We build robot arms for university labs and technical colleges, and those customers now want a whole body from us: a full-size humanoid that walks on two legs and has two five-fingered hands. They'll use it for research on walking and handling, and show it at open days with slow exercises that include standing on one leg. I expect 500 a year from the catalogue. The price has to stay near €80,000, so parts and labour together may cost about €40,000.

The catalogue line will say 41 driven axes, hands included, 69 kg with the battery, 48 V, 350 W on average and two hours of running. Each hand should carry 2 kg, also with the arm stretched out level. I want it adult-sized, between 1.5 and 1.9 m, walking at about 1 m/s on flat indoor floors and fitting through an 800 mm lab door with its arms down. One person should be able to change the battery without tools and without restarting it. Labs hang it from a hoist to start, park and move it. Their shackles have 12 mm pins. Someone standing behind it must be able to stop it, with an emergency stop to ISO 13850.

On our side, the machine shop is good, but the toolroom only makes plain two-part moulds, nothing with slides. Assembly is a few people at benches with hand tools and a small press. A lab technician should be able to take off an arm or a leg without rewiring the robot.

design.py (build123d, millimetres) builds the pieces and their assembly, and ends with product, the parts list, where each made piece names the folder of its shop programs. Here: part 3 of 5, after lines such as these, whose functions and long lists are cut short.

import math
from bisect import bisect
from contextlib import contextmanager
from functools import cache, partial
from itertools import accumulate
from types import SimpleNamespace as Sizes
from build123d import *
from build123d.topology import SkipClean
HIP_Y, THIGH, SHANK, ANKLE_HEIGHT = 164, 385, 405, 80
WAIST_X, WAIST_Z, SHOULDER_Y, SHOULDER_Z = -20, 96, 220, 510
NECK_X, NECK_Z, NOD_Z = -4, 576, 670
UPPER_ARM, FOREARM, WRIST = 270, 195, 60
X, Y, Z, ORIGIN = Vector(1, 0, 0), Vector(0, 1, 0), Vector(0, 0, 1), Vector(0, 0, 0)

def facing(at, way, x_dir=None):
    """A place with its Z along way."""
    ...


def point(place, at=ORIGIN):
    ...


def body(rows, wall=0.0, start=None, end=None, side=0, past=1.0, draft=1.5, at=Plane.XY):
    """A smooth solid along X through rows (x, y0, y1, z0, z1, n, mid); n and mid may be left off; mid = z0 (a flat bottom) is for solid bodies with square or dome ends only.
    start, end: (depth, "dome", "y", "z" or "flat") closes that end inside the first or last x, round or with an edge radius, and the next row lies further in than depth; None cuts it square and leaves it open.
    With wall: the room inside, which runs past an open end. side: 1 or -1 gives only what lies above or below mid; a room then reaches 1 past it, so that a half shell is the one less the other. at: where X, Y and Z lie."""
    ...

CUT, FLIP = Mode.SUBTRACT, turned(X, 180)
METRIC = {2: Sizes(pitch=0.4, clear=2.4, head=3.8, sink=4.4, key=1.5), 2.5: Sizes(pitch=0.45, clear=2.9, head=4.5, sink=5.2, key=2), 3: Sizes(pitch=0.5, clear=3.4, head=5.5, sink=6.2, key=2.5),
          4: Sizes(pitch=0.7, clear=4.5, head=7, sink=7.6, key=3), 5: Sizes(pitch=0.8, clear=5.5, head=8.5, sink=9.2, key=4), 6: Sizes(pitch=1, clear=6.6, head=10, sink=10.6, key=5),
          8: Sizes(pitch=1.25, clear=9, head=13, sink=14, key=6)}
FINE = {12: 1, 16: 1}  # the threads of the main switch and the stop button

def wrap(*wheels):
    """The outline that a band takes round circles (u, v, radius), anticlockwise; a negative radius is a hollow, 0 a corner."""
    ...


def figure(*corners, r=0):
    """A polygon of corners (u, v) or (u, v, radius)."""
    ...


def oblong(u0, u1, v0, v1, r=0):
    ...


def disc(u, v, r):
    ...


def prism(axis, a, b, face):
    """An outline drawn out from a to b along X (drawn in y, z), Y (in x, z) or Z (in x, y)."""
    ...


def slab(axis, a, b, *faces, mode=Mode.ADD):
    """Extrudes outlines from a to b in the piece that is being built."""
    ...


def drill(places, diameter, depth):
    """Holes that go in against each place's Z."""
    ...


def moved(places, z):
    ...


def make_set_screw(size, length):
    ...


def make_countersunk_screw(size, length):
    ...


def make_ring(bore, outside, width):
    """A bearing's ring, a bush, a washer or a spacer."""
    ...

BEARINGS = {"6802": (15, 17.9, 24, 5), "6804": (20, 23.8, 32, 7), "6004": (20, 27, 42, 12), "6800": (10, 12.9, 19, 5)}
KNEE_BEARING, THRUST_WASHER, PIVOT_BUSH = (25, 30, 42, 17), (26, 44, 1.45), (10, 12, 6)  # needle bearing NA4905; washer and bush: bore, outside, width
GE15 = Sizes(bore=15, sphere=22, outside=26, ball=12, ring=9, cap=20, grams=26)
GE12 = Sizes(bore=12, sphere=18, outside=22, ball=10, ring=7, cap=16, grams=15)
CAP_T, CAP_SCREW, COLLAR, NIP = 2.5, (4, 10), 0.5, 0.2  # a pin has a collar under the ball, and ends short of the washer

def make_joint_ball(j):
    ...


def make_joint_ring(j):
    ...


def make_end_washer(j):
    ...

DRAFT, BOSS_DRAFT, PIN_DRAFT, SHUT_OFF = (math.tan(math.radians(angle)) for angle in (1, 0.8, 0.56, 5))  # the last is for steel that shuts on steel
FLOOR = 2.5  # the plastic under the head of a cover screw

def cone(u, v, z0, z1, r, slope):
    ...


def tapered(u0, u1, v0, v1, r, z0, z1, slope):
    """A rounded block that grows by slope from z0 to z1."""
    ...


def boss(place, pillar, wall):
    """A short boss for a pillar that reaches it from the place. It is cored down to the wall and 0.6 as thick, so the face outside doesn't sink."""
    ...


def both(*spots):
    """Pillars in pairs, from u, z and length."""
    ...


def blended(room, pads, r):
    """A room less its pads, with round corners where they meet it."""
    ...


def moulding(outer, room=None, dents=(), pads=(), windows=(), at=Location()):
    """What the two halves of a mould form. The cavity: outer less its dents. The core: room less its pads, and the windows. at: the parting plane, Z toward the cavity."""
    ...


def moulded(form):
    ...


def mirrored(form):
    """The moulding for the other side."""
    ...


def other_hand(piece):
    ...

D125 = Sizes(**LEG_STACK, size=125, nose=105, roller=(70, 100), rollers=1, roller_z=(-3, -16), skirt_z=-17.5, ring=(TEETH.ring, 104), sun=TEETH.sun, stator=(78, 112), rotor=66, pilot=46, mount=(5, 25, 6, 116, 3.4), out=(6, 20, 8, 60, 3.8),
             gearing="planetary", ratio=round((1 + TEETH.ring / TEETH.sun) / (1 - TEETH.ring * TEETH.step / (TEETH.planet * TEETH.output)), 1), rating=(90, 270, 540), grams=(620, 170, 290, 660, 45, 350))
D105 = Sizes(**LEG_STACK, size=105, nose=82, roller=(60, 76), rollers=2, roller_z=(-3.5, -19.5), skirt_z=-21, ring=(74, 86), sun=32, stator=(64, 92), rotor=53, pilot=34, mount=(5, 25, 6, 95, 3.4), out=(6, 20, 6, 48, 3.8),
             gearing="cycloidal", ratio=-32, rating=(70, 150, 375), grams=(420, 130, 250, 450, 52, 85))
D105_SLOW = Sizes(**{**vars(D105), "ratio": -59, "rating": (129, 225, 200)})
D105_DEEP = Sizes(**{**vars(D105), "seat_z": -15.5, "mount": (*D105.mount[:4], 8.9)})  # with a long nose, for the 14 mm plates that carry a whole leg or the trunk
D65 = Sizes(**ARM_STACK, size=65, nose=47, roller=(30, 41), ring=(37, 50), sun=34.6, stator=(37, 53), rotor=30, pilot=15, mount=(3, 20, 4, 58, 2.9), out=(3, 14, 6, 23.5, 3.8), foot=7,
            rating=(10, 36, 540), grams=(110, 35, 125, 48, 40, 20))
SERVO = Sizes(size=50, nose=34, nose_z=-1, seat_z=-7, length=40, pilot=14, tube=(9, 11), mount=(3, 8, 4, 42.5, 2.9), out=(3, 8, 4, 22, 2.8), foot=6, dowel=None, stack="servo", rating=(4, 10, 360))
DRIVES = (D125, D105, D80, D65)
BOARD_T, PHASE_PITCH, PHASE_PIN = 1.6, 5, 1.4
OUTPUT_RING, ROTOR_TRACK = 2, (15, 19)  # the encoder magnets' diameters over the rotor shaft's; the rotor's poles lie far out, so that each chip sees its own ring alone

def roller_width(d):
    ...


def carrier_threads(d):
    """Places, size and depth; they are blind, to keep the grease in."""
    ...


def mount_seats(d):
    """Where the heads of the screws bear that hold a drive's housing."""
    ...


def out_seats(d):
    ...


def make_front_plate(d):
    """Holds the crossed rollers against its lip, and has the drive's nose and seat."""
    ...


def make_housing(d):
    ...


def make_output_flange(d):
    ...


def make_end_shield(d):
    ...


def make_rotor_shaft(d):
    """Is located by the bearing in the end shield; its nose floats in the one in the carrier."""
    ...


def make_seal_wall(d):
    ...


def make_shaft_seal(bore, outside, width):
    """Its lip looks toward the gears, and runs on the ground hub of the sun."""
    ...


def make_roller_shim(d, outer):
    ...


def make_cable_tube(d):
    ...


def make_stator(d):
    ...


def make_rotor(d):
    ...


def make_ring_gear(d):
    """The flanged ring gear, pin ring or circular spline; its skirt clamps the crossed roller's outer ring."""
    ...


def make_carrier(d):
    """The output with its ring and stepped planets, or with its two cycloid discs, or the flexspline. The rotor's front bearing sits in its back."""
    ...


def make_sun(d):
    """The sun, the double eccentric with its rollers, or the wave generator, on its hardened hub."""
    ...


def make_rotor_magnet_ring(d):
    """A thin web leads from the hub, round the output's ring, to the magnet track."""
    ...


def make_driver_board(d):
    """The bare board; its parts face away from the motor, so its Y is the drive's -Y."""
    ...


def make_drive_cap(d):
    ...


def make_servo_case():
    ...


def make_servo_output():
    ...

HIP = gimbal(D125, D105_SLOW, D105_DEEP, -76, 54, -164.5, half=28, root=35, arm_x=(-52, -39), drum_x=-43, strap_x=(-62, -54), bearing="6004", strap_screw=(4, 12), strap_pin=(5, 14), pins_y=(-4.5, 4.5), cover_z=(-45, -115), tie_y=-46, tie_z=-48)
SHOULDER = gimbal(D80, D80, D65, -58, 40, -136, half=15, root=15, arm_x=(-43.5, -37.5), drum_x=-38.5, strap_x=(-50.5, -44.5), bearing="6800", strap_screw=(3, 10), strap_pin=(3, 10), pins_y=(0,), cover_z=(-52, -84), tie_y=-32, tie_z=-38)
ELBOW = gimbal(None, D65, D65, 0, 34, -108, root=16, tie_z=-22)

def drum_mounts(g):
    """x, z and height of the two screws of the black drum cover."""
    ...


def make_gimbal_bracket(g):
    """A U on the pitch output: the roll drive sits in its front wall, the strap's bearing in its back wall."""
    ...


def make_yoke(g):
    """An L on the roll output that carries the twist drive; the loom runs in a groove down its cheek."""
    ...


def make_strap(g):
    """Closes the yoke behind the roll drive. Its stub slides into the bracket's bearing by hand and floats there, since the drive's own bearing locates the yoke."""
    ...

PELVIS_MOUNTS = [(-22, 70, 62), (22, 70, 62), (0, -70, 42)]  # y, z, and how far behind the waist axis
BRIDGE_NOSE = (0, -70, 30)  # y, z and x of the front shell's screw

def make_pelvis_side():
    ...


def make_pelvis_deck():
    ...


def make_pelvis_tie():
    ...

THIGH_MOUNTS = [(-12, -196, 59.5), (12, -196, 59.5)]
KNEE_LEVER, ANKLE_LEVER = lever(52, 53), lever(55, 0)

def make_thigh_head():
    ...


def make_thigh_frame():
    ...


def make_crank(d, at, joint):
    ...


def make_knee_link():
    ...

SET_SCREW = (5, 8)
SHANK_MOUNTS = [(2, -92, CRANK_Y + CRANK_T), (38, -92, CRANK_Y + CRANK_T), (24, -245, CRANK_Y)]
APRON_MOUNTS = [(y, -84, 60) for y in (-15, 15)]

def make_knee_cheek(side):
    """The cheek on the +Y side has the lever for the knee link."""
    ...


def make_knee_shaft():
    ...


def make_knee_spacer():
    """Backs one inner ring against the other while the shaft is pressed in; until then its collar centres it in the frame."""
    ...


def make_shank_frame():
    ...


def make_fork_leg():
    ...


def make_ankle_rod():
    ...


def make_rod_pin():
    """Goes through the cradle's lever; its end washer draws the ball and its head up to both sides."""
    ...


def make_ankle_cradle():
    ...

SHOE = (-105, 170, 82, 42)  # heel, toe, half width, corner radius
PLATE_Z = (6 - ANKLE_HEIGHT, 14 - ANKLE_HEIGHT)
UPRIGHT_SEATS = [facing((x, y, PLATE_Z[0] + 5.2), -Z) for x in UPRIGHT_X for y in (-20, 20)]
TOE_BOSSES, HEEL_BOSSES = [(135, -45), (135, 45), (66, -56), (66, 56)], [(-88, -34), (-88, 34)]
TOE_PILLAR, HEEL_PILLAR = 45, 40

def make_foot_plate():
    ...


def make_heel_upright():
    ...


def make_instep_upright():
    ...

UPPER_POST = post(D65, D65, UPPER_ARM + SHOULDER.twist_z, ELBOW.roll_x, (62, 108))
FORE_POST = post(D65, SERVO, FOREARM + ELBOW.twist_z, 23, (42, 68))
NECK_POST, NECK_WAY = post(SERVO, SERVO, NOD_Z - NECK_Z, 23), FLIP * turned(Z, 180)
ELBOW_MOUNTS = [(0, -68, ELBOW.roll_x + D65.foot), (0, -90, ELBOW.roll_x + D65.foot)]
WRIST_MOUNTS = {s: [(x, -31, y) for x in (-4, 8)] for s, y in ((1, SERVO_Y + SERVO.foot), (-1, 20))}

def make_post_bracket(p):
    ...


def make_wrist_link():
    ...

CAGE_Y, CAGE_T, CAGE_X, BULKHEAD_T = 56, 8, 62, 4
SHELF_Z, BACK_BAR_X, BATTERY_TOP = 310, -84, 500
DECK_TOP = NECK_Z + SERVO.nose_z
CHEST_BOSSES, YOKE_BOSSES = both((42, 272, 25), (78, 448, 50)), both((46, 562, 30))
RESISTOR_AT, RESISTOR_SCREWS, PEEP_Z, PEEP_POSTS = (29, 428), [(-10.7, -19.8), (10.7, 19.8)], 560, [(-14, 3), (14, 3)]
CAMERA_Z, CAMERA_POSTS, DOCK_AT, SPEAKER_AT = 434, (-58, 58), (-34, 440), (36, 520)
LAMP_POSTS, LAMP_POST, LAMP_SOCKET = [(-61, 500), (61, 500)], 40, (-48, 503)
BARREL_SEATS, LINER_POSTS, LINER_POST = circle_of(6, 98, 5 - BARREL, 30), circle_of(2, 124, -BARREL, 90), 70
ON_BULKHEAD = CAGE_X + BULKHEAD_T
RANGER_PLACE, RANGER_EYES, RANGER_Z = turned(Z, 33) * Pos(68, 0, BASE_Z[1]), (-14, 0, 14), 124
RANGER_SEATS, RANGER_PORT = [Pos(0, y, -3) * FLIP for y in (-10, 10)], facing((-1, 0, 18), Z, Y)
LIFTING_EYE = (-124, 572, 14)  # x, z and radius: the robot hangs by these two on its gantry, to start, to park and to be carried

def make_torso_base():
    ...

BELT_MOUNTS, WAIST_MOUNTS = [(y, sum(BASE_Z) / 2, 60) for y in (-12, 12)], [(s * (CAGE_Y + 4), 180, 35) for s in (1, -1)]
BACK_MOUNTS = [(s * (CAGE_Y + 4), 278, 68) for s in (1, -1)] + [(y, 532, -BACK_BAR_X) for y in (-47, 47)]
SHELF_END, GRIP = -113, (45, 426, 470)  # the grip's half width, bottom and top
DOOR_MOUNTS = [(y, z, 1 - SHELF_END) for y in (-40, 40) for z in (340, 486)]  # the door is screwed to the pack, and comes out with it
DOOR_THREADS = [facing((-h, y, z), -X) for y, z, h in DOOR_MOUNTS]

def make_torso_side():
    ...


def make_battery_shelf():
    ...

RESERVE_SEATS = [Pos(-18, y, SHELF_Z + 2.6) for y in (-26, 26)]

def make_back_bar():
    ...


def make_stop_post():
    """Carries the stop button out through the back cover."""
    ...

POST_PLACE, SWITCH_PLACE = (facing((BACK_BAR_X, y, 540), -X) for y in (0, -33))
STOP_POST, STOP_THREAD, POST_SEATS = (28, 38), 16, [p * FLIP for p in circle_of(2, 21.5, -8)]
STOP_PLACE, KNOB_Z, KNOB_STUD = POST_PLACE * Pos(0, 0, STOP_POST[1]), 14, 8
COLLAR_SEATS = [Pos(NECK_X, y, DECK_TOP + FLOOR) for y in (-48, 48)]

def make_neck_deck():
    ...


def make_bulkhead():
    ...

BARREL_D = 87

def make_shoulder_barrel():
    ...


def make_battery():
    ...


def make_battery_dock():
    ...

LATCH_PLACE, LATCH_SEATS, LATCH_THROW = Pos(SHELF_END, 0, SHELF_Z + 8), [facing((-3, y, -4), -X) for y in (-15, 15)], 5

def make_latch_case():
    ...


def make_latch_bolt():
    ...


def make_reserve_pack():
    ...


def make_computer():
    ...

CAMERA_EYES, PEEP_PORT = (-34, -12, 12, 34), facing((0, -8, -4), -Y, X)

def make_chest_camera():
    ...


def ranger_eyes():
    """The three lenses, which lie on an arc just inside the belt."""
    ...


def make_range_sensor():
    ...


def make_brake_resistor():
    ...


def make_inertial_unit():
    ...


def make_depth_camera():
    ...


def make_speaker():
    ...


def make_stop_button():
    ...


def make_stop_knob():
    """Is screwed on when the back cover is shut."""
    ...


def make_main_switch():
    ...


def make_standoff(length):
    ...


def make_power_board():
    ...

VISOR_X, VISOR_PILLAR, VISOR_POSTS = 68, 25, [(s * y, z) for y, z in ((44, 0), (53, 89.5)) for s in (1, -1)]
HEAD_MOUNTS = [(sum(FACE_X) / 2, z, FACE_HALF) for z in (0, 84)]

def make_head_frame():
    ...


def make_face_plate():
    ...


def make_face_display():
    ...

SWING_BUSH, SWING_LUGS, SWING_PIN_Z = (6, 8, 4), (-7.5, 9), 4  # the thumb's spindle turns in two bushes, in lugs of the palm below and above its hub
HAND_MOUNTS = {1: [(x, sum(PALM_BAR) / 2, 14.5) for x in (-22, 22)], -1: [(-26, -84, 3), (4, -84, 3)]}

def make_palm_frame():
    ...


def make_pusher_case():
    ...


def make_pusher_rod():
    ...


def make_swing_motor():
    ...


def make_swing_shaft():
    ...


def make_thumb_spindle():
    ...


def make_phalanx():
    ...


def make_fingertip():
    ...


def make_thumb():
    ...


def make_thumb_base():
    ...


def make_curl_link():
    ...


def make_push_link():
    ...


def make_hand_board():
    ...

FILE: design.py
# ---------------------------------------------------------------- the skin
def front_and_back(rows, wall=2.2, x=0, **ends):
    """A skin along Z that parts at x into front (side 1) and back; rows are (z, back, front, half width, fullness)."""
    return Sizes(rows=[(z, -half, half, back, front, n, 0) for z, back, front, half, n in rows], at=Plane((x, 0, 0), x_dir=Z, z_dir=X), across=Y, wall=wall, ends=ends)


def left_and_right(rows, wall=2.2, **ends):
    """The same, parted into left (side 1) and right."""
    return Sizes(rows=[(z, back, front, -half, half, n, 0) for z, back, front, half, n in rows], at=Plane(ORIGIN, x_dir=Z, z_dir=Y), across=X, wall=wall, ends=ends)


def lying(rows, wall=2.2, y=0, **ends):
    """A skin along X that parts at y into left (side 1) and right; rows are (x, bottom, top, half width, fullness)."""
    return Sizes(rows=[(x, -top, -bottom, -half, half, n, 0) for x, bottom, top, half, n in rows], at=Plane((0, y, 0), x_dir=X, z_dir=Y), across=X, wall=wall, ends=ends)


HEAD_SKIN = lying([(-116, -54, 147, 88, 2.3), (-5, -64, 154, 92, 2.6), (30, -65, 153, 90, 2.7), (65.6, -59, 148, 81, 2.8)], start=(92, "dome"))
VISOR_SKIN = lying([(66.2, -59, 148, 81, 2.8), (71, -57.5, 147, 79.5, 2.8), (105, -56, 146, 78, 2.8)], end=(29, "flat"))
CHEST_SKIN = front_and_back([(246, -102, 94, 110, 2.5), (280, -118, 110, 127, 2.6), (320, -131, 124, 141, 2.8), (385, -140, 134, 154, 2.8), (450, -140, 137, 155, 2.8),
                             (510, -130, 130, 150, 2.8), (545, -118, 118, 143, 2.8), (596, -111, 111, 139, 2.8)], wall=2.6, end=(36, "flat"))
WAIST_SKIN = front_and_back([(132, -87, 85, 89, 2.1), (160, -86, 82, 87, 2.2), (190, -88, 80, 88, 2.3), (220, -92, 84, 96, 2.4), (245.5, -100, 92, 108, 2.5)])
BELT_SKIN = front_and_back([(94, -81, 81, 81, 2), (112, -82, 82, 82, 2), (131.5, -83, 83, 83, 2)])
PELVIS_SKIN = front_and_back([(-98, -66, 98, 100, 3.8), (-45, -72, 107, 99, 4), (0, -78, 108, 98, 4), (50, -82, 99, 97, 4), (76, -82, 86, 94, 3.5), (92.5, -81, 81, 83, 2.2)], x=WAIST_X, start=(20, "flat"))
HIP_SKIN = front_and_back([(-161, -79, 79, 77, 2.4), (-110, -79, 79, 75, 2.5), (-50, -79, 79, 70, 2.7), (74, -78, 78, 66, 2.9)], end=(66, "dome"))
HIP_DRUM = lying([(-53, -61, 61, 106, 2.7), (-30, -64, 64, 110, 2.7), (0, -65, 65, 111, 2.7), (30, -64, 64, 110, 2.7), (53.5, -61, 61, 106, 2.7)], y=-44)
THIGH_SKIN = front_and_back([(-506, -30, 64, 53, 3.8), (-465, -30, 78, 55, 3.8), (-410, -40, 85, 55, 3.8), (-355, -42, 85, 55, 3.8), (-325, -42, 85, 56, 3.8), (-302, -47, 86, 62, 3.8), (-278, -57, 87, 69, 3.9),
                             (-240, -69, 87, 75, 3.9), (-200, -78, 83, 77, 3.1), (-163, -79, 79, 77, 2.4)])
SHANK_SKIN = left_and_right([(-316, -14, 105, 52, 3.5), (-270, -27, 113, 61, 3.9), (-190, -43, 117, 66, 3.8), (-110, -50, 116, 72, 3.2), (-40, -48, 114, 75, 3.2), (15, -44, 110, 75, 3.2), (66, -40, 104, 70, 3.2)])
APRON_SKIN = front_and_back([(-107, -22, 22, 48, 3), (-84, -31, 31, 47, 3), (-63, -36, 36, 47, 3)], wall=2, x=58)
SHOULDER_SKIN = front_and_back([(-135, -54, 54, 50, 2.4), (-85, -58, 58, 52, 2.6), (-30, -62, 62, 55, 3.1), (66, -62, 62, 55, 3.4)], wall=2, end=(48, "dome"))
SHOULDER_DRUM = lying([(-43.5, -48, 48, 83, 2.7), (-22, -50, 50, 85, 2.7), (0, -51, 51, 86, 2.7), (22, -50, 50, 85, 2.7), (39.5, -48, 48, 83, 2.7)], wall=2, y=-34)
UPPER_ARM_SKIN = left_and_right([(-40, -46, 46, 49, 3.4), (0, -48, 48, 51, 3.4), (40, -50, 50, 51, 3.1), (90, -52, 52, 50, 2.6), (133, -54, 54, 50, 2.4)], wall=2)
ELBOW_SKIN = left_and_right([(-107, -46, 46, 48, 2.4), (-70, -48, 48, 50, 2.8), (-8, -48, 48, 51, 3.2)], wall=2)
FOREARM_SKIN = left_and_right([(0, -36, 36, 36, 2.8), (40, -42, 42, 43, 2.6), (86, -46, 46, 48, 2.4)], wall=2)
WRIST_SKIN = left_and_right([(-88.4, -43, 43, 28.6, 4.5), (-50, -43, 43, 37, 4), (-40, -39, 39, 40, 3.8), (-25, -25, 25, 40, 4)], wall=1.8, start=(27, "y"))
HAND_SKIN = left_and_right([(-115, -49.5, 49.5, 22, 5), (-85, -49.5, 49.5, 23, 4.8), (-55, -45, 45, 22, 4.2), (-29, -36, 36, 20, 3.4)], wall=1.8, draft=3)


def skin_body(skin, side=0, wall=0.0):
    return body(skin.rows, wall, side=side, at=skin.at, **skin.ends)


def depth_of(skin):
    return max(max(-row[3], row[4]) for row in skin.rows)


def spot(skin, side, u, z, height=None):
    """A place on a skin's parting, or at a height from the link's middle, that looks toward one half."""
    pull = skin.at.z_dir * side
    return facing((skin.at.origin if height is None else pull * height) + skin.across * u + Z * z, pull, skin.across)


def window(skin, side, face, reach=None):
    """Cuts an outline, drawn as for slab, through one half, along the pull and with draft."""
    pull, plane = skin.at.z_dir * side, Plane.YZ if skin.at.z_dir.X else Plane.XZ
    face = face.moved(Pos(skin.at.origin - pull) * plane.location)
    reach = reach or depth_of(skin) + 4
    return Solid.extrude_taper(face if face.normal_at().dot(pull) > 0 else -face, pull * (reach + 1), 0.7)


def recess(skin, side, u, z, wide, high, floor, r=None, blend=0):
    """A sunk field with a flat floor: the dent outside and the pad behind it. blend rounds the floor's corner."""
    r, w, place = r or min(wide, high) / 2 - 0.2, skin.wall, spot(skin, side, u, z, floor)
    blocks = {grown: tapered(-wide / 2 - grown, wide / 2 + grown, -high / 2 - grown, high / 2 + grown, r + grown, -grown, 25, 3 * DRAFT) for grown in (0, w)}
    return [(block.fillet(blend + grown, block.edges().group_by(Axis.Z)[0]) if blend else block).moved(place) for grown, block in blocks.items()]


def crease(skin, side, blade):
    """A shallow groove where a wedge crosses a skin, given like a recess."""
    return blade - skin_body(skin, side, 0.7), None


def drafted_end(skin, x, way):
    """What lies beyond the open or flat end of a skin, which leans back from the parting."""
    lean = 170 * BOSS_DRAFT
    return prism(Y, -170, 170, figure((x - way * 0.03, 0), (x - way * lean, 170), (x + way * 4, 170), (x + way * 4, -170), (x - way * lean, -170))).moved(skin.at.location)


def cover(skin, side, wells=(), bosses=(), windows=(), recesses=(), blend=0):
    """One half of a skin. Wells take the heads of screws: (u, z) at the parting, or (u, z, height). Bosses give the length of the pillar for each such spot. blend rounds the corner behind each recess."""
    dents, pads, windows = [dent for dent, _ in recesses], [pad for _, pad in recesses if pad], list(windows)
    deep, room = depth_of(skin) + 2, skin_body(skin, side, skin.wall)
    if blend:
        room, pads = blended(room, pads, blend), []
    for end, x, way in (("start", skin.rows[0][0], -1), ("end", skin.rows[-1][0], 1)):
        if end not in skin.ends:
            dents.append(drafted_end(skin, x, way))
        elif skin.ends[end][1] == "flat":
            dents.append(drafted_end(skin, x - 0.2 * way, way))
            pads.append(drafted_end(skin, x - (skin.wall + 0.2) * way, way))
    for at in wells:
        place = spot(skin, side, *at)
        pads.append(cone(0, 0, 0 if len(at) > 2 else -2, deep, 4.7, BOSS_DRAFT).moved(place))
        dents.append(cone(0, 0, FLOOR, deep, 3.1, BOSS_DRAFT).moved(place))
        windows.append(cone(0, 0, -0.5, FLOOR + 0.5, METRIC[3].clear / 2, 0).moved(place))
    pads += [boss(spot(skin, side, *at), bosses[at], skin.wall) for at in bosses]
    return moulding(skin_body(skin, side), room, dents, pads, windows, spot(skin, side, 0, 0))


def clamshell(skin, side, back, ties, mounts, **features):
    """The back half is screwed to the frame at its mounts, and to the other half at the ties."""
    return cover(skin, side, wells=[*ties, *mounts], **features) if side == back else cover(skin, side, bosses=ties, **features)


def symmetric(*corners, r=0):
    """A figure from the corners of its right half, from below upward."""
    return figure(*corners, *[(-u, *rest) for u, *rest in reversed(corners)], r=r)


# ---------------------------------------------------------------- head
EYE, EYE_Y, EYE_Z = (22, 38), 25, 50


def form_head_shell(side):
    return cover(HEAD_SKIN, side, wells=HEAD_MOUNTS, windows=[prism(Z, -80, -25, figure((-72, -side), (60, -side), (56, side * 47, 34), (-66, side * 47, 38)))])


def eye_outline(y=0, play=0.0):
    return oblong(y - EYE[0] / 2 + play, y + EYE[0] / 2 - play, EYE_Z - EYE[1] / 2 + play, EYE_Z + EYE[1] / 2 - play, EYE[0] / 2 - 0.5 - play)


def form_visor():
    """One pane of smoked, see-through polycarbonate: the whole display shines through it, and the face camera looks out."""
    (back, *_), (front, *_) = VISOR_SKIN.rows[0], VISOR_SKIN.rows[-1]
    return moulding(skin_body(VISOR_SKIN), skin_body(VISOR_SKIN, 0, VISOR_SKIN.wall), dents=[prism(X, front - 1, front + 1, eye_outline(y)) for y in (-EYE_Y, EYE_Y)],
                    pads=[boss(facing((VISOR_X, y, z), X), VISOR_PILLAR, VISOR_SKIN.wall) for y, z in VISOR_POSTS], at=facing((back, 0, 0), X))


def make_eye_lens():
    with BuildPart() as lens:
        slab(X, VISOR_SKIN.rows[-1][0] - 1, VISOR_SKIN.rows[-1][0], eye_outline(0, 0.2))
    return lens.part


def revolved(*corners):
    return Solid.revolve(figure(*corners).moved(Plane.XZ.location), 360, Axis.Z)


def screw_wells(seats):
    """Dents, pads and windows for screws whose heads bear at the seats."""
    shapes = cone(0, 0, 0, 40, 3.1, BOSS_DRAFT), cone(0, 0, -FLOOR, 40, 4.7, BOSS_DRAFT), cone(0, 0, -3, 0.5, METRIC[3].clear / 2, 0)
    return [[shape.moved(seat) for seat in seats] for shape in shapes]


def form_collar():
    """Closes the chest's opening from below. It is dished, so that the chin dips into it when the head nods."""
    top, low, at = DECK_TOP + 13.5, DECK_TOP + 9, Pos(NECK_X, 0, 0)
    outer = revolved((0, DECK_TOP), (85.4, DECK_TOP), (85, top), (78, top, 35), (63, low, 10), (0, low))
    room = revolved((0, DECK_TOP - 1), (91, DECK_TOP - 1), (91, top - 2.2), (78.3, top - 2.2, 33), (63.3, low - 2.2, 12), (41.1, low - 2.2), (41, low + 1), (0, low + 1))
    return moulding(outer.moved(at), room.moved(at), *screw_wells(COLLAR_SEATS), Pos(0, 0, DECK_TOP))


# ---------------------------------------------------------------- chest, waist and pelvis
ARMHOLE, SLOT, SLOT_X, GUIDE_Z = 84, (28, 102), 131, 476
LAMP_LEDS = 21  # they follow the milky guide, about as far apart as they stand behind it
YOKE_TIES, PLATE_TIES = both((145, 408, 40)), both((132, 324, 40))
DOOR = (60, 302, 517)  # half width, bottom and top
PLATE_GATE, YOKE_GATE, BACK_GATE = (0, -153, 378), (0, -92, 595), (0, 154, 424)  # under the rims; the opposite rim has a pocket for each scar
GATE_POCKET = (8, 0.7)  # length and depth


def arch(out=0.0, light=0):
    """The seam between chest plate and yoke, moved out by so much; over the arch the light guide lies between them."""
    top = out + light
    return symmetric((180, 220, 0), (180, 370 + out, 0), (138 + 0.4 * out, 390 + out, 60), (92 + out, 446 + 0.5 * out, 70), (60 + top, 528 + top, 60))


def chest_windows(side):
    barrels = [Solid.make_cone(ARMHOLE, ARMHOLE + 1, 70, Plane((-2 * side, s * 96, SHOULDER_Z), z_dir=Y * s)) for s in (1, -1)]
    brows = [prism(Z, 575, 600, figure((-side, s * 109.5), (side * 10, s * 110, 10), (side * 60, s * 136), (-side, s * 150))) for s in (1, -1)]  # they blunt the edge where an armhole grazes the shoulder
    return barrels + brows + [prism(Z, 582, 600, figure((-side, -84.5), (side * 83 + NECK_X, -82.5, 76), (side * 83 + NECK_X, 82.5, 76), (-side, 84.5)))]


def gate_pockets(side, *gates):
    half, deep = GATE_POCKET[0] / 2, GATE_POCKET[1]
    return [tapered(-half, half, -half, half, 1, -1, deep, -SHUT_OFF).moved(spot(CHEST_SKIN, side, y, z)) for _, y, z in gates]


def above_plate():
    return window(CHEST_SKIN, 1, (oblong(-170, 170, 300, 620) - arch(-1.5)).face())


def chest_pillars(ties, bosses):
    return ties | {(*at, ON_BULKHEAD): length for at, length in bosses.items()}


def form_chest_plate():
    slot = oblong(3 - SLOT[0] / 2, SLOT[0] / 2 - 3, CAMERA_Z + 3 - SLOT[1] / 2, CAMERA_Z + SLOT[1] / 2 - 3, SLOT[0] / 2 - 3.2)
    return cover(CHEST_SKIN, 1, bosses=chest_pillars(PLATE_TIES, CHEST_BOSSES), recesses=[recess(CHEST_SKIN, 1, 0, CAMERA_Z, *SLOT, SLOT_X)],
                 windows=[above_plate(), prism(X, SLOT_X - 3, SLOT_X + 1, slot)])


def form_chest_yoke():
    return cover(CHEST_SKIN, 1, bosses=chest_pillars(YOKE_TIES, YOKE_BOSSES),
                 windows=[window(CHEST_SKIN, 1, arch(2, 8)), cone(0, 0, 90, 125, 3.5, -DRAFT).moved(spot(CHEST_SKIN, 1, 0, PEEP_Z)), *chest_windows(1), *gate_pockets(1, BACK_GATE)])

def make_light_guide():
    with SkipClean(), BuildPart() as guide:
        add(skin_body(CHEST_SKIN, 1), clean=False)
        add(prism(X, 100, 150, (arch(0.35, 8) & oblong(-100, 100, GUIDE_Z, 600)).face()) & above_plate(), mode=Mode.INTERSECT, clean=False)
        add(skin_body(CHEST_SKIN, 1, 4), mode=CUT, clean=False)
    return guide.part


def lamp_line(out=0.0):
    """The middle of the light guide, moved out by so much."""
    return arch(out - 0.5, 4)


def make_lamp():
    """The bare board of the light arch; its X and Y are the torso's Y and Z."""
    band = ((lamp_line(6) - lamp_line(-6)) & oblong(-100, 100, GUIDE_Z - 2, 600)).face()
    (y, z), (u, v) = LAMP_POSTS[1], LAMP_SOCKET
    with BuildPart() as board:
        slab(Z, 0, BOARD_T, band, figure((y - 5, z - 5, 4), (y + 14, z - 5), (y - 5, z + 20)), figure((-y - 14, z - 5), (u + 6, z - 5, 2), (u + 6, z + 26), (5 - y, z + 20)))
        drill([Pos(*at, BOARD_T) for at in LAMP_POSTS], 3.2, BOARD_T)
    return board.part


def make_camera_window():
    with BuildPart() as pane:
        slab(X, SLOT_X, SLOT_X + 3, oblong(0.2 - SLOT[0] / 2, SLOT[0] / 2 - 0.2, CAMERA_Z + 0.2 - SLOT[1] / 2, CAMERA_Z + SLOT[1] / 2 - 0.2, SLOT[0] / 2 - 0.4))
        drill([facing((SLOT_X + 3, 0, CAMERA_Z + z), X) for z in CAMERA_EYES], 11, 3)
    return pane.part


def form_back_cover():
    half, bottom, top = DOOR
    vents = [tapered(-18, 18, -2.6, 2.6, 2.4, 95, 142, -DRAFT).moved(spot(CHEST_SKIN, -1, y, z)) for y in (-92, 92) for z in range(350, 425, 12)]
    buttons = [cone(0, 0, 16, 46, r, -DRAFT).moved(place) for place, r in ((POST_PLACE, STOP_POST[0] / 2 + 1), (SWITCH_PLACE, 9))]
    eyes = [tapered(-CAGE_T / 2 - 1.5, CAGE_T / 2 + 1.5, -16, 22, 1.5, 70, 130, -DRAFT).moved(spot(CHEST_SKIN, -1, s * (CAGE_Y + CAGE_T / 2), LIFTING_EYE[1])) for s in (1, -1)]
    return cover(CHEST_SKIN, -1, wells=[*YOKE_TIES, *PLATE_TIES, *BACK_MOUNTS],
                 windows=[window(CHEST_SKIN, -1, oblong(-half - 2, half + 2, bottom - 2, top + 2, 14)), *buttons, *eyes, *vents, *chest_windows(-1), *gate_pockets(-1, PLATE_GATE, YOKE_GATE)])


def form_battery_door():
    half, bottom, top = DOOR
    reach_in = [window(CHEST_SKIN, -1, outline) for outline in (oblong(-GRIP[0] - 2, GRIP[0] + 2, GRIP[1] - 2, GRIP[2] + 4, 12), oblong(-15, 15, bottom - 10, SHELF_Z + 20, 8))]
    form, at = cover(CHEST_SKIN, -1, wells=DOOR_MOUNTS, windows=reach_in), spot(CHEST_SKIN, -1, 0, (bottom + top) / 2, -BACK_BAR_X - 2)
    with SkipClean():
        return Sizes(outer=form.outer & tapered(-half - 0.5, half + 0.5, (bottom - top) / 2 - 0.5, (top - bottom) / 2 + 0.5, 13, 0, 62, -DRAFT).moved(at), hollows=form.hollows, at=at)


def form_armhole_liner():
    """Drawn like the barrel that it sits on, from the shoulder drive's output face."""
    bore = BARREL_D / 2 + 0.1
    outer = revolved((0, -58), (81.5, -58), (80.5, -30, 30), (58, -3, 14), (0, -3))
    room = revolved((0, -59), (79.5, -59), (78.5, -30.8, 28), (57, -5, 12), (bore + 2, -5, 1), (bore + 1.8, -12), (bore + 0.1, -12), (bore, -2), (0, -2))
    return moulding(outer, room, *screw_wells(moved(LINER_POSTS, LINER_POST + FLOOR)), Pos(0, 0, -58))


WAIST_TIES, BELT_TIES, PELVIS_TIES = both((75, 150, 30), (82, 228, 40)), both((71, 120, 25)), both((58, 83, 60))
PELVIS_SEAM, BELT_SEAM = 0, 108  # the heights of the grooves across the pelvis and round the belt
PELVIS_WELLS = [(y, z, h - WAIST_X) for y, z, h in PELVIS_MOUNTS]


def form_waist_shell(side):
    return clamshell(WAIST_SKIN, side, -1, WAIST_TIES, WAIST_MOUNTS)


def form_belt_shell(side):
    ports = [cone(0, 0, 50, 90, 3.6, -DRAFT).moved(spot(BELT_SKIN, 1, point(RANGER_PLACE * eye, Z * 3)[1], RANGER_Z)) for eye in ranger_eyes()] if side > 0 else []
    blade = prism(Y, -90, 90, figure((-side / 2, BELT_SEAM - 0.3), (side * 85, BELT_SEAM - 1.2), (side * 85, BELT_SEAM + 1.2), (-side / 2, BELT_SEAM + 0.3)))
    return clamshell(BELT_SKIN, side, -1, BELT_TIES, BELT_MOUNTS, windows=ports, recesses=[crease(BELT_SKIN, side, blade)])


def form_pelvis_shell(side):
    hole = disc(0, 0, 70) if side < 0 else wrap((0, 0, 70), (WAIST_X - 1, 70.5, 0), (WAIST_X - 1, -70.5, 0))
    crotch = figure((-80, -110), (80, -110), (78, -44), (62, -20), (-62, -20), (-78, -44))  # the thighs swing inward here
    windows = [prism(Y, s * near, s * 110, outline) for s in (1, -1) for near, outline in ((80, hole), (54, crotch))]
    if side < 0:
        blunt = [window(PELVIS_SKIN, -1, figure((s * 54, -110), (s * 54, -91), (s * 70, -79, 20), (s * 83, -44), (s * 110, -44), (s * 110, -110))) for s in (1, -1)]  # where the crotch grazes the skin
        return cover(PELVIS_SKIN, -1, wells=[*PELVIS_TIES, *PELVIS_WELLS], windows=windows + blunt)
    slits = [tapered(-1.8, 1.8, -7, 7, 1.4, 96, 112, -DRAFT).moved(spot(PELVIS_SKIN, 1, y, -46)) for y in range(-48, 49, 24)]
    blade = prism(Y, -44, 44, figure((70, PELVIS_SEAM - 0.3), (95, PELVIS_SEAM - 1.2), (95, PELVIS_SEAM + 1.2), (70, PELVIS_SEAM + 0.3)))
    return cover(PELVIS_SKIN, 1, wells=[BRIDGE_NOSE], bosses=PELVIS_TIES, windows=windows + slits, recesses=[crease(PELVIS_SKIN, 1, blade)])


# ---------------------------------------------------------------- leg covers
HIP_TIES, THIGH_TIES = both((61, -146, 40), (60, -118, 40)), both((63, -179, 40), (63, -246, 50))
OVAL, OVAL_AT, OVAL_Y = (62, 146), (20, -60), 68
BUMPER, BUMPER_Z, BUMPER_X = (20, 30), -464, 72
THIGH_BLEND = THIGH_SKIN.wall / 2  # in the corners of the two deep fields, where the knee takes knocks


def strap_mounts(g):
    return [(0, z, -g.strap_x[0]) for z in g.cover_z]


def fork_notch(side, half, bottom, r):
    """Leaves a tongue in front of the roll drum, or behind it."""
    return figure((-side, bottom), (side * half, bottom + 4, r), (side * half, 120), (-side, 120))


def vent(skin, z, wide, high, floor, blend=0):
    """A sunk field on the front, and the slits in its floor."""
    count = int(wide // 8)
    slits = [prism(X, floor - 3, floor + 0.5, oblong(y - 2, y + 2, z - high / 2 + 2, z + high / 2 - 2, 1)) for y in [7 * (k - (count - 1) / 2) for k in range(count)]]
    return recess(skin, 1, 0, z, wide, high, floor, blend=blend), slits


@cache
def form_hip_cover(side):
    field, slits = vent(HIP_SKIN, -130, 44, 8, 75.5)
    notches = [prism(Y, -90, 1, fork_notch(side, 54, -104, 36)), prism(Y, 0, 90, fork_notch(side, 54, -68, 26))]
    return clamshell(HIP_SKIN, side, -1, HIP_TIES, strap_mounts(HIP), windows=notches + slits * (side > 0), recesses=[field] * (side > 0))


def form_drum_cover(skin, g):
    return cover(skin, 1, wells=drum_mounts(g))


def form_thigh_cover(side):
    if side < 0:
        hollow = figure((1, -386), (-24, -380, 20), (-38, -332, 10), (-90, -326), (-90, -530), (1, -530))
        slots = [prism(Y, s * 40, s * 90, figure((1, -231), (-46, -230, 6), (-46, -215, 6), (1, -214))) for s in (1, -1)]
        return clamshell(THIGH_SKIN, -1, -1, THIGH_TIES, THIGH_MOUNTS, windows=slots, recesses=[(prism(Y, -90, 90, hollow), None)])
    field, slits = vent(THIGH_SKIN, -203, 72, 15, 77, THIGH_BLEND)
    knee_cap = prism(Y, -90, 90, figure((-1, -385), (-1, -530), (40, -530), (58, -462, 60), (56, -387, 40)))
    tip = window(THIGH_SKIN, 1, symmetric((70, -530), (70, -440), (54, -440), (48, -501, 32)))
    return clamshell(THIGH_SKIN, 1, -1, THIGH_TIES, (), windows=[knee_cap, tip, *slits], recesses=[field, recess(THIGH_SKIN, 1, 0, BUMPER_Z, *BUMPER, BUMPER_X, 5)], blend=THIGH_BLEND)


def make_knee_bumper():
    with BuildPart() as bumper:
        slab(X, BUMPER_X, BUMPER_X + 5, oblong(0.2 - BUMPER[0] / 2, BUMPER[0] / 2 - 0.2, BUMPER_Z + 0.2 - BUMPER[1] / 2, BUMPER_Z + BUMPER[1] / 2 - 0.2, 5))
    return bumper.part


@cache
def form_shank_cover():
    front = prism(X, 48, 130, figure((-1, -107), (57, -106, 34), (58, 80), (-1, 80)))
    back = prism(X, -70, -8, figure((-1, -150), (58, -112, 30), (58, 80), (-1, 80)))  # the two upper wells stand between these notches
    crown = window(SHANK_SKIN, 1, figure((-60, -30), (-34, -30), (-30, 56, 50), (78, 56, 50), (84, -62, 12), (130, -70), (130, 80), (-60, 80)))
    ankle = window(SHANK_SKIN, 1, figure((66, -330), (40, -280, 14), (-50, -272), (-50, -330)))
    x = SHANK_MOUNTS[2][0]  # a crease runs down the flank, from the oval to the ankle
    blade = prism(Z, -285, OVAL_AT[1] - OVAL[1] / 2 - 4, figure((x - 0.5, 50), (x + 0.5, 50), (x + 1.5, 75), (x - 1.5, 75)))
    return cover(SHANK_SKIN, 1, wells=SHANK_MOUNTS, windows=[front, back, crown, ankle], recesses=[recess(SHANK_SKIN, 1, *OVAL_AT, *OVAL, OVAL_Y), crease(SHANK_SKIN, 1, blade)])


def form_knee_apron():
    """Closes the shank's notch behind the knee cap."""
    return cover(APRON_SKIN, 1, wells=APRON_MOUNTS)


def make_shank_plate():
    (wide, high), (x, z) = OVAL, OVAL_AT
    with BuildPart() as plate:
        slab(Y, OVAL_Y, OVAL_Y + 3, oblong(0.2 - wide / 2, wide / 2 - 0.2, z + 0.2 - high / 2, z + high / 2 - 0.2, wide / 2 - 0.4))
        drill([facing((u - x, OVAL_Y + 3, v), Y) for u, v, _ in SHANK_MOUNTS[:2]], 7, 3)
    return plate.part


def make_knee_disc():
    """The raised round field in the top of the shank plate."""
    with BuildPart() as field:
        slab(Y, OVAL_Y + 3, OVAL_Y + 4.5, disc(0, OVAL_AT[1] + (OVAL[1] - OVAL[0]) / 2 - 12, 21))
    return field.part


WELT_Z, DIP_Z = 33 - ANKLE_HEIGHT, 15 - ANKLE_HEIGHT


def welt_line(z):
    """All that lies between the sole's upper edge, which dips under the ankle, and the level z."""
    return prism(Y, -100, 100, figure((-120, WELT_Z), (-62, WELT_Z, 12), (-42, DIP_Z, 12), (22, DIP_Z, 12), (42, WELT_Z, 12), (190, WELT_Z), (190, z), (-120, z)))


def last(inset, z0, z1, edge, taper):
    """The shoe's outline drawn out from z0 to z1, rounded at that end."""
    heel, toe, half, r = SHOE
    face = oblong(heel + inset, toe - inset, inset - half, half - inset, r - inset).moved(Pos(0, 0, z0))
    block = Solid.extrude_taper(face if z1 > z0 else -face, Z * (z1 - z0), taper)
    return block.fillet(edge, block.edges().group_by(Axis.Z)[-1 if z1 > z0 else 0]) if edge else block


def form_sole():
    treads = [prism(Y, -66, 66, figure((x - 3, -ANKLE_HEIGHT - 1), (x + 3, -ANKLE_HEIGHT - 1), (x + 2, 1.5 - ANKLE_HEIGHT), (x - 2, 1.5 - ANKLE_HEIGHT))) for x in range(-70, 140, 29)]
    screws_under = [(p.position.X, p.position.Y, 5) for p in UPRIGHT_SEATS] + [(x, y, 3) for x, y in TOE_BOSSES + HEEL_BOSSES]  # a worn sole is unscrewed with its plate
    ways_in = [cone(0, 0, -1, 7, METRIC[size].sink / 2 + 0.3, -DRAFT).moved(facing((x, y, PLATE_Z[0]), -Z)) for x, y, size in screws_under]
    return moulding(last(0, WELT_Z + 1, -ANKLE_HEIGHT, 8, 0.5), last(7, WELT_Z + 2, PLATE_Z[0], 0, 1), treads, windows=[welt_line(0), *ways_in], at=facing((0, 0, WELT_Z + 1), -Z))


def form_shoe_cap(toe):
    top, wall = (-10 if toe else -16), 2.4
    waist = figure((-120, -90), (8, -90), (12, -60), (30, top + 1, 22), (70, top + 1), (70, 10), (-120, 10)) if toe else figure((190, -90), (190, 10), (-90, 10), (-90, top + 1), (-66, top + 1, 20), (-14, -62), (-12, -90))
    throat = figure((0, -66), (56, -66, 7), (59, -30, 6), (76, -29, 8), (76, 29, 8), (59, 30, 6), (56, 66, 7), (0, 66)) if toe else oblong(-77, 0, -54, 54, 14)
    spots = [Pos(x, y, PLATE_Z[1]) for x, y in (TOE_BOSSES if toe else HEEL_BOSSES)]
    return moulding(last(0.3, PLATE_Z[1], top, 19, 2), last(0.3 + wall, PLATE_Z[1] - 1, top - wall, 19 - wall, 2).fuse(welt_line(-100)), [prism(Y, -100, 100, waist)], [boss(p, TOE_PILLAR if toe else HEEL_PILLAR, wall) for p in spots],
                    windows=[Solid.extrude_taper(throat.moved(Pos(0, 0, PLATE_Z[1] - 1)), Z * 70, 0.7)], at=Pos(0, 0, PLATE_Z[1]))


# ---------------------------------------------------------------- arm and hand covers
SHOULDER_TIES, UPPER_ARM_TIES, ELBOW_TIES, FOREARM_TIES = both((39, -120, 25)), both((38, 116, 25)) | {(-38, 56): 30}, both((38, -96, 20)), both((30, 68, 25))
RING, RING_X, WRIST_CAP, PALM_SEAM = (62, 76), 56, 29, -72


@cache
def form_shoulder_cover(side):
    on_axis = facing((RING_X, 0, 0), X)
    land = revolved((0, 0), (RING[0] / 2 - 0.2, 0), (RING[0] / 2 - 0.2, -1), (RING[1] / 2 + 0.2, -1), (RING[1] / 2 + 2, 0.5), (RING[1] / 2 + 20, 8), (0, 8)).moved(on_axis)
    backing = revolved((0, -2.6), (RING[1] / 2 + 2, -2.6), (RING[1] / 2 + 23, 7), (0, 7)).moved(on_axis)
    return clamshell(SHOULDER_SKIN, side, -1, SHOULDER_TIES, strap_mounts(SHOULDER), windows=[prism(Y, -70, 70, fork_notch(side, 43.25 - 1.25 * side, -72, 20))], recesses=[(land, backing)] * (side > 0))


def make_shoulder_ring():
    with BuildPart() as ring:
        slab(X, RING_X - 1, RING_X + 0.5, disc(0, 0, RING[1] / 2))
        slab(X, RING_X - 1, RING_X + 0.5, disc(0, 0, RING[0] / 2), mode=CUT)
    return ring.part


def form_upper_arm_cover(side):
    crook = window(UPPER_ARM_SKIN, side, wrap((-60, -50, 0), (70, -50, 0), (70, 88, 0), (52, 70, 16), (0, 0, -33), (-44, -2, 8), (-60, 8, 0)))
    sweep = prism(X, -70, 70, figure((-side, -50), (side * 42.5, -50), (side * 42.5, 4), (-side, 6)))
    return clamshell(UPPER_ARM_SKIN, side, 1, UPPER_ARM_TIES, UPPER_POST.mounts, windows=[crook, sweep])


def form_elbow_cover(side):
    crook = window(ELBOW_SKIN, side, wrap((-60, 10, 0), (-60, -12, 0), (-42, -22, -8), (0, 0, 36), (50, -68, 16), (70, -86, 0), (70, 10, 0)))
    return clamshell(ELBOW_SKIN, side, 1, ELBOW_TIES, ELBOW_MOUNTS, windows=[crook])


def form_forearm_cover(side):
    return clamshell(FOREARM_SKIN, side, 1, FOREARM_TIES, FORE_POST.mounts, windows=[window(FOREARM_SKIN, side, wrap((0, 0, 27), (-36, -6, 0), (36, -6, 0)))])


def form_wrist_cover(side):
    """The hand's lug and its wires swing in the slot."""
    return cover(WRIST_SKIN, side, wells=WRIST_MOUNTS[side], windows=[window(WRIST_SKIN, side, oblong(11.5, 36, -100, -53, 4)), prism(X, 38, 46, disc(0, -WRIST, WRIST_CAP / 2 + 0.05))])


def make_wrist_cap():
    """Closes the opening through which the hand is screwed on."""
    with BuildPart() as cap:
        slab(X, 41.2, 43.2, disc(0, -WRIST, WRIST_CAP / 2))
    return cap.part


@cache
def form_hand_cover(side):
    """Side 1 is the back of the hand; both are cut away for the thumb."""
    thumb = window(HAND_SKIN, side, figure((19, -98, 8), (70, -98), (70, -40), (19, -40, 8)), 7 if side > 0 else None)
    blade = prism(X, -55, 25, figure((-17, PALM_SEAM - 0.4), (-17, PALM_SEAM + 0.4), (-25, PALM_SEAM + 1.2), (-25, PALM_SEAM - 1.2)))
    return cover(HAND_SKIN, side, wells=HAND_MOUNTS[side], windows=[thumb], recesses=[crease(HAND_SKIN, side, blade)] if side < 0 else [])


def halves_of(name, words, form, finish):
    return {f"{name} {word}": (partial(form, side), PC_ABS, finish) for word, side in zip(words, (1, -1))}


def twin(form, *sizes):
    return lambda: mirrored(form(*sizes))


# ---------------------------------------------------------------- the list of pieces
AL7075, AL6061, STEEL, PC_ABS = "aluminium 7075-T6", "aluminium 6061-T6", "alloy steel 42CrMo4", "PC-ABS"
WHITE, BLACK, GRAPHITE, GREY, YELLOW = "#e9e7df plastic", "#1d1d21 plastic", "#333436 plastic", "#9d999d plastic", "#e4a930 plastic"
ANODISED, GLOVE = "#26262a anodised", "#cbc6c8 plastic"
PIECES, MAKERS = {}, {}


def made(name, maker, material, finish, *sizes):
    MAKERS[name], PIECES[name] = partial(maker, *sizes), {"folder": name.lower().replace(" ", "_"), "material": material, "finish": finish}


def bought(name, maker, sold_as, *sizes, **more):
    MAKERS[name], PIECES[name] = partial(maker, *sizes), {"bought": sold_as, **more}
    return name


def tapped(places, size, depth):
    return [{"male": False, "d": size, "pitch": METRIC[size].pitch, "from": point(p), "to": point(p, (0, 0, -depth))} for p in places]


def list_drive_pieces():
    for d in DRIVES:
        n, (bore, outside), width = d.size, d.roller, roller_width(d)
        made(f"Front plate {n}", make_front_plate, AL7075, ANODISED, d)
        made(f"Housing {n}", make_housing, AL6061, ANODISED, d)
        made(f"Output flange {n}", make_output_flange, AL7075, "aluminium", d)
        made(f"End shield {n}", make_end_shield, AL6061, ANODISED, d)
        made(f"Rotor shaft {n}", make_rotor_shaft, AL7075, "aluminium", d)
        made(f"Drive cap {n}", make_drive_cap, PC_ABS + " V0", BLACK, d)
        made(f"Seal wall {n}", make_seal_wall, "PBT-GF30", BLACK, d)
        made(f"Inner shim {n}", make_roller_shim, "stainless steel 304", "stainless steel", d, False)
        made(f"Outer shim {n}", make_roller_shim, "stainless steel 304", "stainless steel", d, True)
        motor = f"frameless brushless motor {d.stator[1]} x {d.stator_z[0] - d.stator_z[1]}, 48 V"
        roller = f"crossed roller bearing {bore} x {outside} x {width:g}, " + "full complement, " * (d is D105) + "sealed"
        bought(f"Stator {n}", make_stator, motor, d, finish="copper", grams=d.grams[0])
        bought(f"Rotor {n}", make_rotor, motor, d, finish="steel", grams=d.grams[1])
        bought(f"Crossed roller inner ring {n}", make_ring, roller, bore, (bore + outside) / 2 - 0.03, width, finish="steel", grams=0.45 * d.grams[5])
        bought(f"Crossed roller outer ring {n}", make_ring, roller, (bore + outside) / 2 + 0.03, outside, width, finish="steel", grams=0.55 * d.grams[5])
    made("Front plate 105 deep", make_front_plate, AL7075, ANODISED, D105_DEEP)
    for d in (*DRIVES, D105_SLOW):
        (ring, carrier, sun), gears = gear_names(d), "compound " * (d is D125) + f"{d.gearing} reducer set {d.ring[1]} with flange, {abs(d.ratio)}:1"
        bought(ring, make_ring_gear, gears, d, finish="blackened steel", grams=d.grams[2])
        bought(carrier, make_carrier, gears, d, finish="steel", grams=d.grams[3], threads=tapped(*carrier_threads(d)))
        bought(sun, make_sun, gears, d, finish="steel", grams=d.grams[4])
    for d in (D105, D65):
        made(f"Cable tube {d.stack}", make_cable_tube, AL6061, "aluminium", d)
        made(f"Driver board {d.stack}", make_driver_board, "FR4", "green", d)
        bought(f"Shaft seal {d.stack}", make_shaft_seal, "radial lip seal G {} x {} x {}, NBR".format(*d.seal), *d.seal, material="rubber NBR", finish="black rubber", grams=d.seal[2] - 2)
        shaft = BEARINGS[d.bearing][0]
        bought(f"Rotor encoder ring {d.stack}", make_rotor_magnet_ring, f"magnetic encoder ring on hub, 14 poles, bore {shaft}", d, finish="blackened steel", grams=round(0.55 * shaft))
        bought(f"Output encoder ring {d.stack}", make_ring, f"absolute magnetic encoder ring, 2 poles on its face, bore {d.tube[1]}", d.tube[1], shaft + OUTPUT_RING, 1.5, finish="blackened steel", grams=1.5)
    for code, (bore, inner, outside, width) in BEARINGS.items():
        bought(f"Bearing {code} inner ring", make_ring, f"BEARING {code}", bore, inner, width)
        bought(f"Bearing {code} outer ring", make_ring, f"BEARING {code}", inner + 0.06, outside, width)
    (bore, inner, outside, width), needles = KNEE_BEARING, "needle roller bearing NA4905, 25 x 42 x 17"
    bought("Knee bearing inner ring", make_ring, needles, bore, inner, width, finish="steel", grams=28)
    bought("Knee bearing outer ring", make_ring, needles, inner + 0.06, outside, width, finish="steel", grams=60)
    bought("Thrust washer", make_ring, "PTFE-faced steel thrust washer 26 x 44 x 1.5", *THRUST_WASHER, finish="steel", grams=10)
    bought("Pivot bush", make_ring, "PTFE-lined steel plain bush {} x {} x {}".format(*PIVOT_BUSH), *PIVOT_BUSH, finish="steel", grams=2)
    bought("Shim ring", make_ring, f"shim ring DIN 988, {GE12.bore} x 18 x {COLLAR}", GE12.bore, 18, COLLAR, finish="steel", grams=0.6)
    for j in (GE15, GE12):
        sold_as = f"spherical plain bearing GE{j.bore}C, {j.bore} x {j.outside} x {j.ball}"
        bought(f"Joint ball {j.bore}", make_joint_ball, sold_as, j, finish="steel", grams=0.5 * j.grams)
        bought(f"Joint ring {j.bore}", make_joint_ring, sold_as, j, finish="steel", grams=0.5 * j.grams)
        bought(f"End washer {j.cap}", make_end_washer, f"countersunk steel end washer {j.cap} x {CAP_T} for M{CAP_SCREW[0]}", j, finish="steel", grams=round(0.013 * j.cap ** 2))
    bought("Countersunk screw", make_countersunk_screw, "ISO10642 M{}x{}".format(*CAP_SCREW), *CAP_SCREW, finish="blackened steel")
    servo = "hollow servo actuator 50 x 40, 48 V, 100:1, with encoder and driver"
    bought("Servo case", make_servo_case, servo, finish="#4b4250 paint", grams=150, threads=tapped(moved(mount_seats(SERVO), -SERVO.mount[4]), 3, 7))
    bought("Servo output", make_servo_output, servo, finish="steel", grams=40, threads=tapped(moved(out_seats(SERVO), -SERVO.out[4]), 3, 7))


def list_frame_pieces():
    for name, g in (("Hip", HIP), ("Shoulder", SHOULDER)):
        made(f"{name} bracket", make_gimbal_bracket, AL7075, ANODISED, g)
        made(f"{name} yoke", make_yoke, AL7075, ANODISED, g)
        made(f"{name} strap", make_strap, AL7075, ANODISED, g)
    for name, maker, *sizes in (
            ("Pelvis side", make_pelvis_side), ("Pelvis deck", make_pelvis_deck), ("Pelvis tie", make_pelvis_tie), ("Thigh head", make_thigh_head), ("Thigh frame", make_thigh_frame),
            ("Knee link", make_knee_link), ("Knee cheek", make_knee_cheek, -1), ("Shank frame", make_shank_frame), ("Ankle fork leg", make_fork_leg), ("Ankle cradle", make_ankle_cradle),
            ("Foot plate", make_foot_plate), ("Heel upright", make_heel_upright), ("Instep upright", make_instep_upright),
            ("Upper arm frame", make_post_bracket, UPPER_POST), ("Elbow yoke", make_yoke, ELBOW), ("Forearm frame", make_post_bracket, FORE_POST), ("Wrist link", make_wrist_link),
            ("Neck bracket", make_post_bracket, NECK_POST)):
        made(name, maker, AL7075, ANODISED, *sizes)
    made("Knee spacer", make_knee_spacer, AL6061, "aluminium")
    made("Ankle rod", make_ankle_rod, AL7075, "#7d635c anodised")
    for name, maker, *sizes in (("Knee crank", make_crank, D125, KNEE_LEVER, GE15), ("Knee lever cheek", make_knee_cheek, 1), ("Knee shaft", make_knee_shaft),
                                ("Ankle crank", make_crank, D105, ANKLE_LEVER, GE12), ("Rod pin", make_rod_pin)):
        made(name, maker, STEEL, "blackened steel", *sizes)
    bought("Set screw", make_set_screw, "ISO4026 M{}x{}".format(*SET_SCREW), *SET_SCREW, finish="blackened steel")
    for name, maker in (("Torso base", make_torso_base), ("Torso side", make_torso_side), ("Battery shelf", make_battery_shelf), ("Back bar", make_back_bar), ("Neck deck", make_neck_deck),
                        ("Bulkhead", make_bulkhead), ("Shoulder barrel", make_shoulder_barrel), ("Stop post", make_stop_post), ("Head frame", make_head_frame), ("Face plate", make_face_plate),
                        ("Left palm frame", make_palm_frame), ("Right palm frame", lambda: other_hand(make_palm_frame()))):
        made(name, maker, AL6061, ANODISED)
    for name, maker in (("Phalanx", make_phalanx), ("Fingertip", make_fingertip), ("Thumb", make_thumb), ("Thumb base", make_thumb_base)):
        made(name, maker, "PA12", GLOVE)
    made("Curl link", make_curl_link, "stainless steel 304", "stainless steel")
    made("Push link", make_push_link, "stainless steel 304", "stainless steel")
    made("Thumb spindle", make_thumb_spindle, "stainless steel 303", "stainless steel")
    bought("Thumb bush", make_ring, "sintered bronze plain bush {} x {} x {}".format(*SWING_BUSH), *SWING_BUSH, finish="brass", grams=0.6)
    made("Driver board forearm", make_driver_board, "FR4", "green", D65)
    made("Driver board ankle", make_driver_board, "FR4", "green", D105)
    made("Hand board", make_hand_board, "FR4", "green")
    made("Lamp", make_lamp, "FR4", "white")
    made("Power board", make_power_board, "FR4", "green")


FORE_AND_AFT, SIDEWAYS = ("front", "back"), ("left", "right")

MOULDINGS = {
    **halves_of("Head shell", SIDEWAYS, form_head_shell, BLACK), "Visor": (form_visor, "PC", "#141418 smoked clear plastic"), "Collar": (form_collar, PC_ABS, BLACK),
    "Chest plate": (form_chest_plate, PC_ABS, WHITE), "Chest yoke": (form_chest_yoke, PC_ABS, WHITE), "Back cover": (form_back_cover, PC_ABS, WHITE),
    "Battery door": (form_battery_door, PC_ABS, WHITE), "Armhole liner": (form_armhole_liner, PC_ABS, BLACK),
    **halves_of("Waist shell", FORE_AND_AFT, form_waist_shell, BLACK), **halves_of("Belt shell", FORE_AND_AFT, form_belt_shell, GRAPHITE), **halves_of("Pelvis shell", FORE_AND_AFT, form_pelvis_shell, GRAPHITE),
    **halves_of("Left hip cover", FORE_AND_AFT, form_hip_cover, WHITE), **halves_of("Right hip cover", FORE_AND_AFT, lambda side: mirrored(form_hip_cover(side)), WHITE),
    "Hip drum": (partial(form_drum_cover, HIP_DRUM, HIP), PC_ABS, BLACK), "Shoulder drum": (partial(form_drum_cover, SHOULDER_DRUM, SHOULDER), PC_ABS, BLACK),
    **halves_of("Thigh cover", FORE_AND_AFT, form_thigh_cover, WHITE), "Shank cover left": (form_shank_cover, PC_ABS, WHITE), "Shank cover right": (twin(form_shank_cover), PC_ABS, WHITE),
    "Sole": (form_sole, "rubber NR", "black rubber"), "Toe cap": (partial(form_shoe_cap, True), PC_ABS, YELLOW), "Heel cap": (partial(form_shoe_cap, False), PC_ABS, YELLOW),
    **halves_of("Shoulder cover", FORE_AND_AFT, form_shoulder_cover, WHITE), **halves_of("Upper arm cover", SIDEWAYS, form_upper_arm_cover, WHITE),
    **halves_of("Elbow cover", SIDEWAYS, form_elbow_cover, WHITE), **halves_of("Forearm cover", SIDEWAYS, form_forearm_cover, WHITE),
    **halves_of("Wrist cover", SIDEWAYS, form_wrist_cover, BLACK), "Knee apron": (form_knee_apron, PC_ABS, WHITE),
    **halves_of("Left hand", ("back", "palm"), form_hand_cover, GLOVE), **halves_of("Right hand", ("back", "palm"), lambda side: mirrored(form_hand_cover(side)), GLOVE),
}


def make_moulding(name):
    return moulded(MOULDINGS[name][0]())


def list_covers():
    for name, (_, material, finish) in MOULDINGS.items():
        made(name, make_moulding, material, finish, name)
    made("Eye lens", make_eye_lens, "acrylic", "#b4aae6 tinted clear plastic")
    made("Light guide", make_light_guide, "resin", "#f4f6ff plastic")
    made("Camera window", make_camera_window, "acrylic", "#17151f plastic")
    made("Knee bumper", make_knee_bumper, "rubber NR", "black rubber")
    made("Shank plate", make_shank_plate, "ABS", GREY)
    made("Knee disc", make_knee_disc, "ABS", GREY)
    made("Wrist cap", make_wrist_cap, "ABS", BLACK)
    made("Shoulder ring", make_shoulder_ring, "ABS", BLACK)


def list_units():
    male = lambda d, pitch, length, z=0: {"male": True, "d": d, "pitch": pitch, "from": [0, 0, z], "to": [0, 0, z - length]}
    bought("Battery", make_battery, "lithium battery pack 48 V 19.2 Ah with handle, protection, thermistor and 35 A slow fuse", finish=GRAPHITE, grams=5000, threads=tapped(DOOR_THREADS, 3, 7))
    latch = f"spring slam latch with thumb slide, {LATCH_THROW} mm throw"
    bought("Latch case", make_latch_case, latch, finish="stainless steel", grams=12)
    bought("Latch bolt", make_latch_bolt, latch, finish="stainless steel", grams=10)
    bought("Battery dock", make_battery_dock, "blind-mate battery connector 60 A with leads, its insert floating 1 mm each way", finish=BLACK, grams=14)
    bought("Reserve pack", make_reserve_pack, "lithium reserve pack 33 V 2.5 Ah with protection, thermistor and 15 A slow fuse", finish="#2d4f8a plastic", grams=560, threads=tapped(moved(RESERVE_SEATS, -2.6), 4, 10))
    bought("Motion computer", make_computer, "real-time computer module with heat sink and fan, 12 V 20 W", finish="aluminium", grams=380)
    bought("Perception computer", make_computer, "GPU computer module with heat sink, fan and radio, 12 V 30 W", finish="aluminium", grams=420)
    bought("Inertial unit", make_inertial_unit, "inertial measurement unit, 5 V", finish="#b3402e paint", grams=15)
    bought("Depth camera", make_depth_camera, "stereo depth and colour camera, USB", finish=ANODISED, grams=75)
    bought("Speaker", make_speaker, "boxed speaker 4 ohm 3 W", finish=BLACK, grams=40)
    bought("Stop button", make_stop_button, "emergency stop button M16, twist to release, two NC contacts, with leads", finish=YELLOW, grams=18,
           threads=[male(STOP_THREAD, FINE[STOP_THREAD], 16), male(KNOB_STUD, METRIC[KNOB_STUD].pitch, -7, KNOB_Z)])
    bought("Stop knob", make_stop_knob, "screw-on mushroom head 40 mm", finish="#c0281e plastic", grams=12, threads=tapped([FLIP], KNOB_STUD, 8))
    bought("Chest camera", make_chest_camera, "fisheye camera module, USB", finish=BLACK, grams=8)
    bought("Range sensor", make_range_sensor, "time-of-flight range sensor with three lenses, 5 V", finish=BLACK, grams=14, threads=tapped(moved(RANGER_SEATS, -3), 3, 7))
    bought("Brake resistor", make_brake_resistor, "aluminium-clad brake resistor 50 W, 4.7 ohm, with 150 C thermal fuse and leads", finish="brass", grams=32)
    bought("Main switch", make_main_switch, "latching push button M12, one NC contact, with solder lugs", finish="stainless steel", grams=16, threads=[male(12, FINE[12], 16)])
    bought("Face display", make_face_display, "face display module with camera and microphones, 48 V 6 W", finish=BLACK, grams=210)
    for length in (8, 35, LAMP_POST, LINER_POST):
        bought(f"Standoff M3x{length}", make_standoff, f"hexagon spacer M3 x {length}, male and female", length, finish="brass", grams=0.16 * length, threads=[male(3, 0.5, BULKHEAD_T), *tapped([Pos(0, 0, length)], 3, 7)])
    pusher, swing = "micro linear servo actuator 12 x 40 with lead screw and clevis, 13 mm, 12 V", "micro servo gear motor 12 x 44, 12 V"
    bought("Pusher case", make_pusher_case, pusher, finish="steel", grams=20)
    bought("Pusher rod", make_pusher_rod, pusher, finish="steel", grams=3)
    bought("Swing motor", make_swing_motor, swing, finish="steel", grams=22)
    bought("Swing shaft", make_swing_shaft, swing, finish="steel", grams=2)


# ---------------------------------------------------------------- placing copies, in the order of assembly
PLACES, BODIES, ORDER = {}, {"pelvis": []}, [[]]
JOINS, COUPLES, LOOPS, DRIVEN, UNITS, BOLTED = [], [], [], [], {}, {}
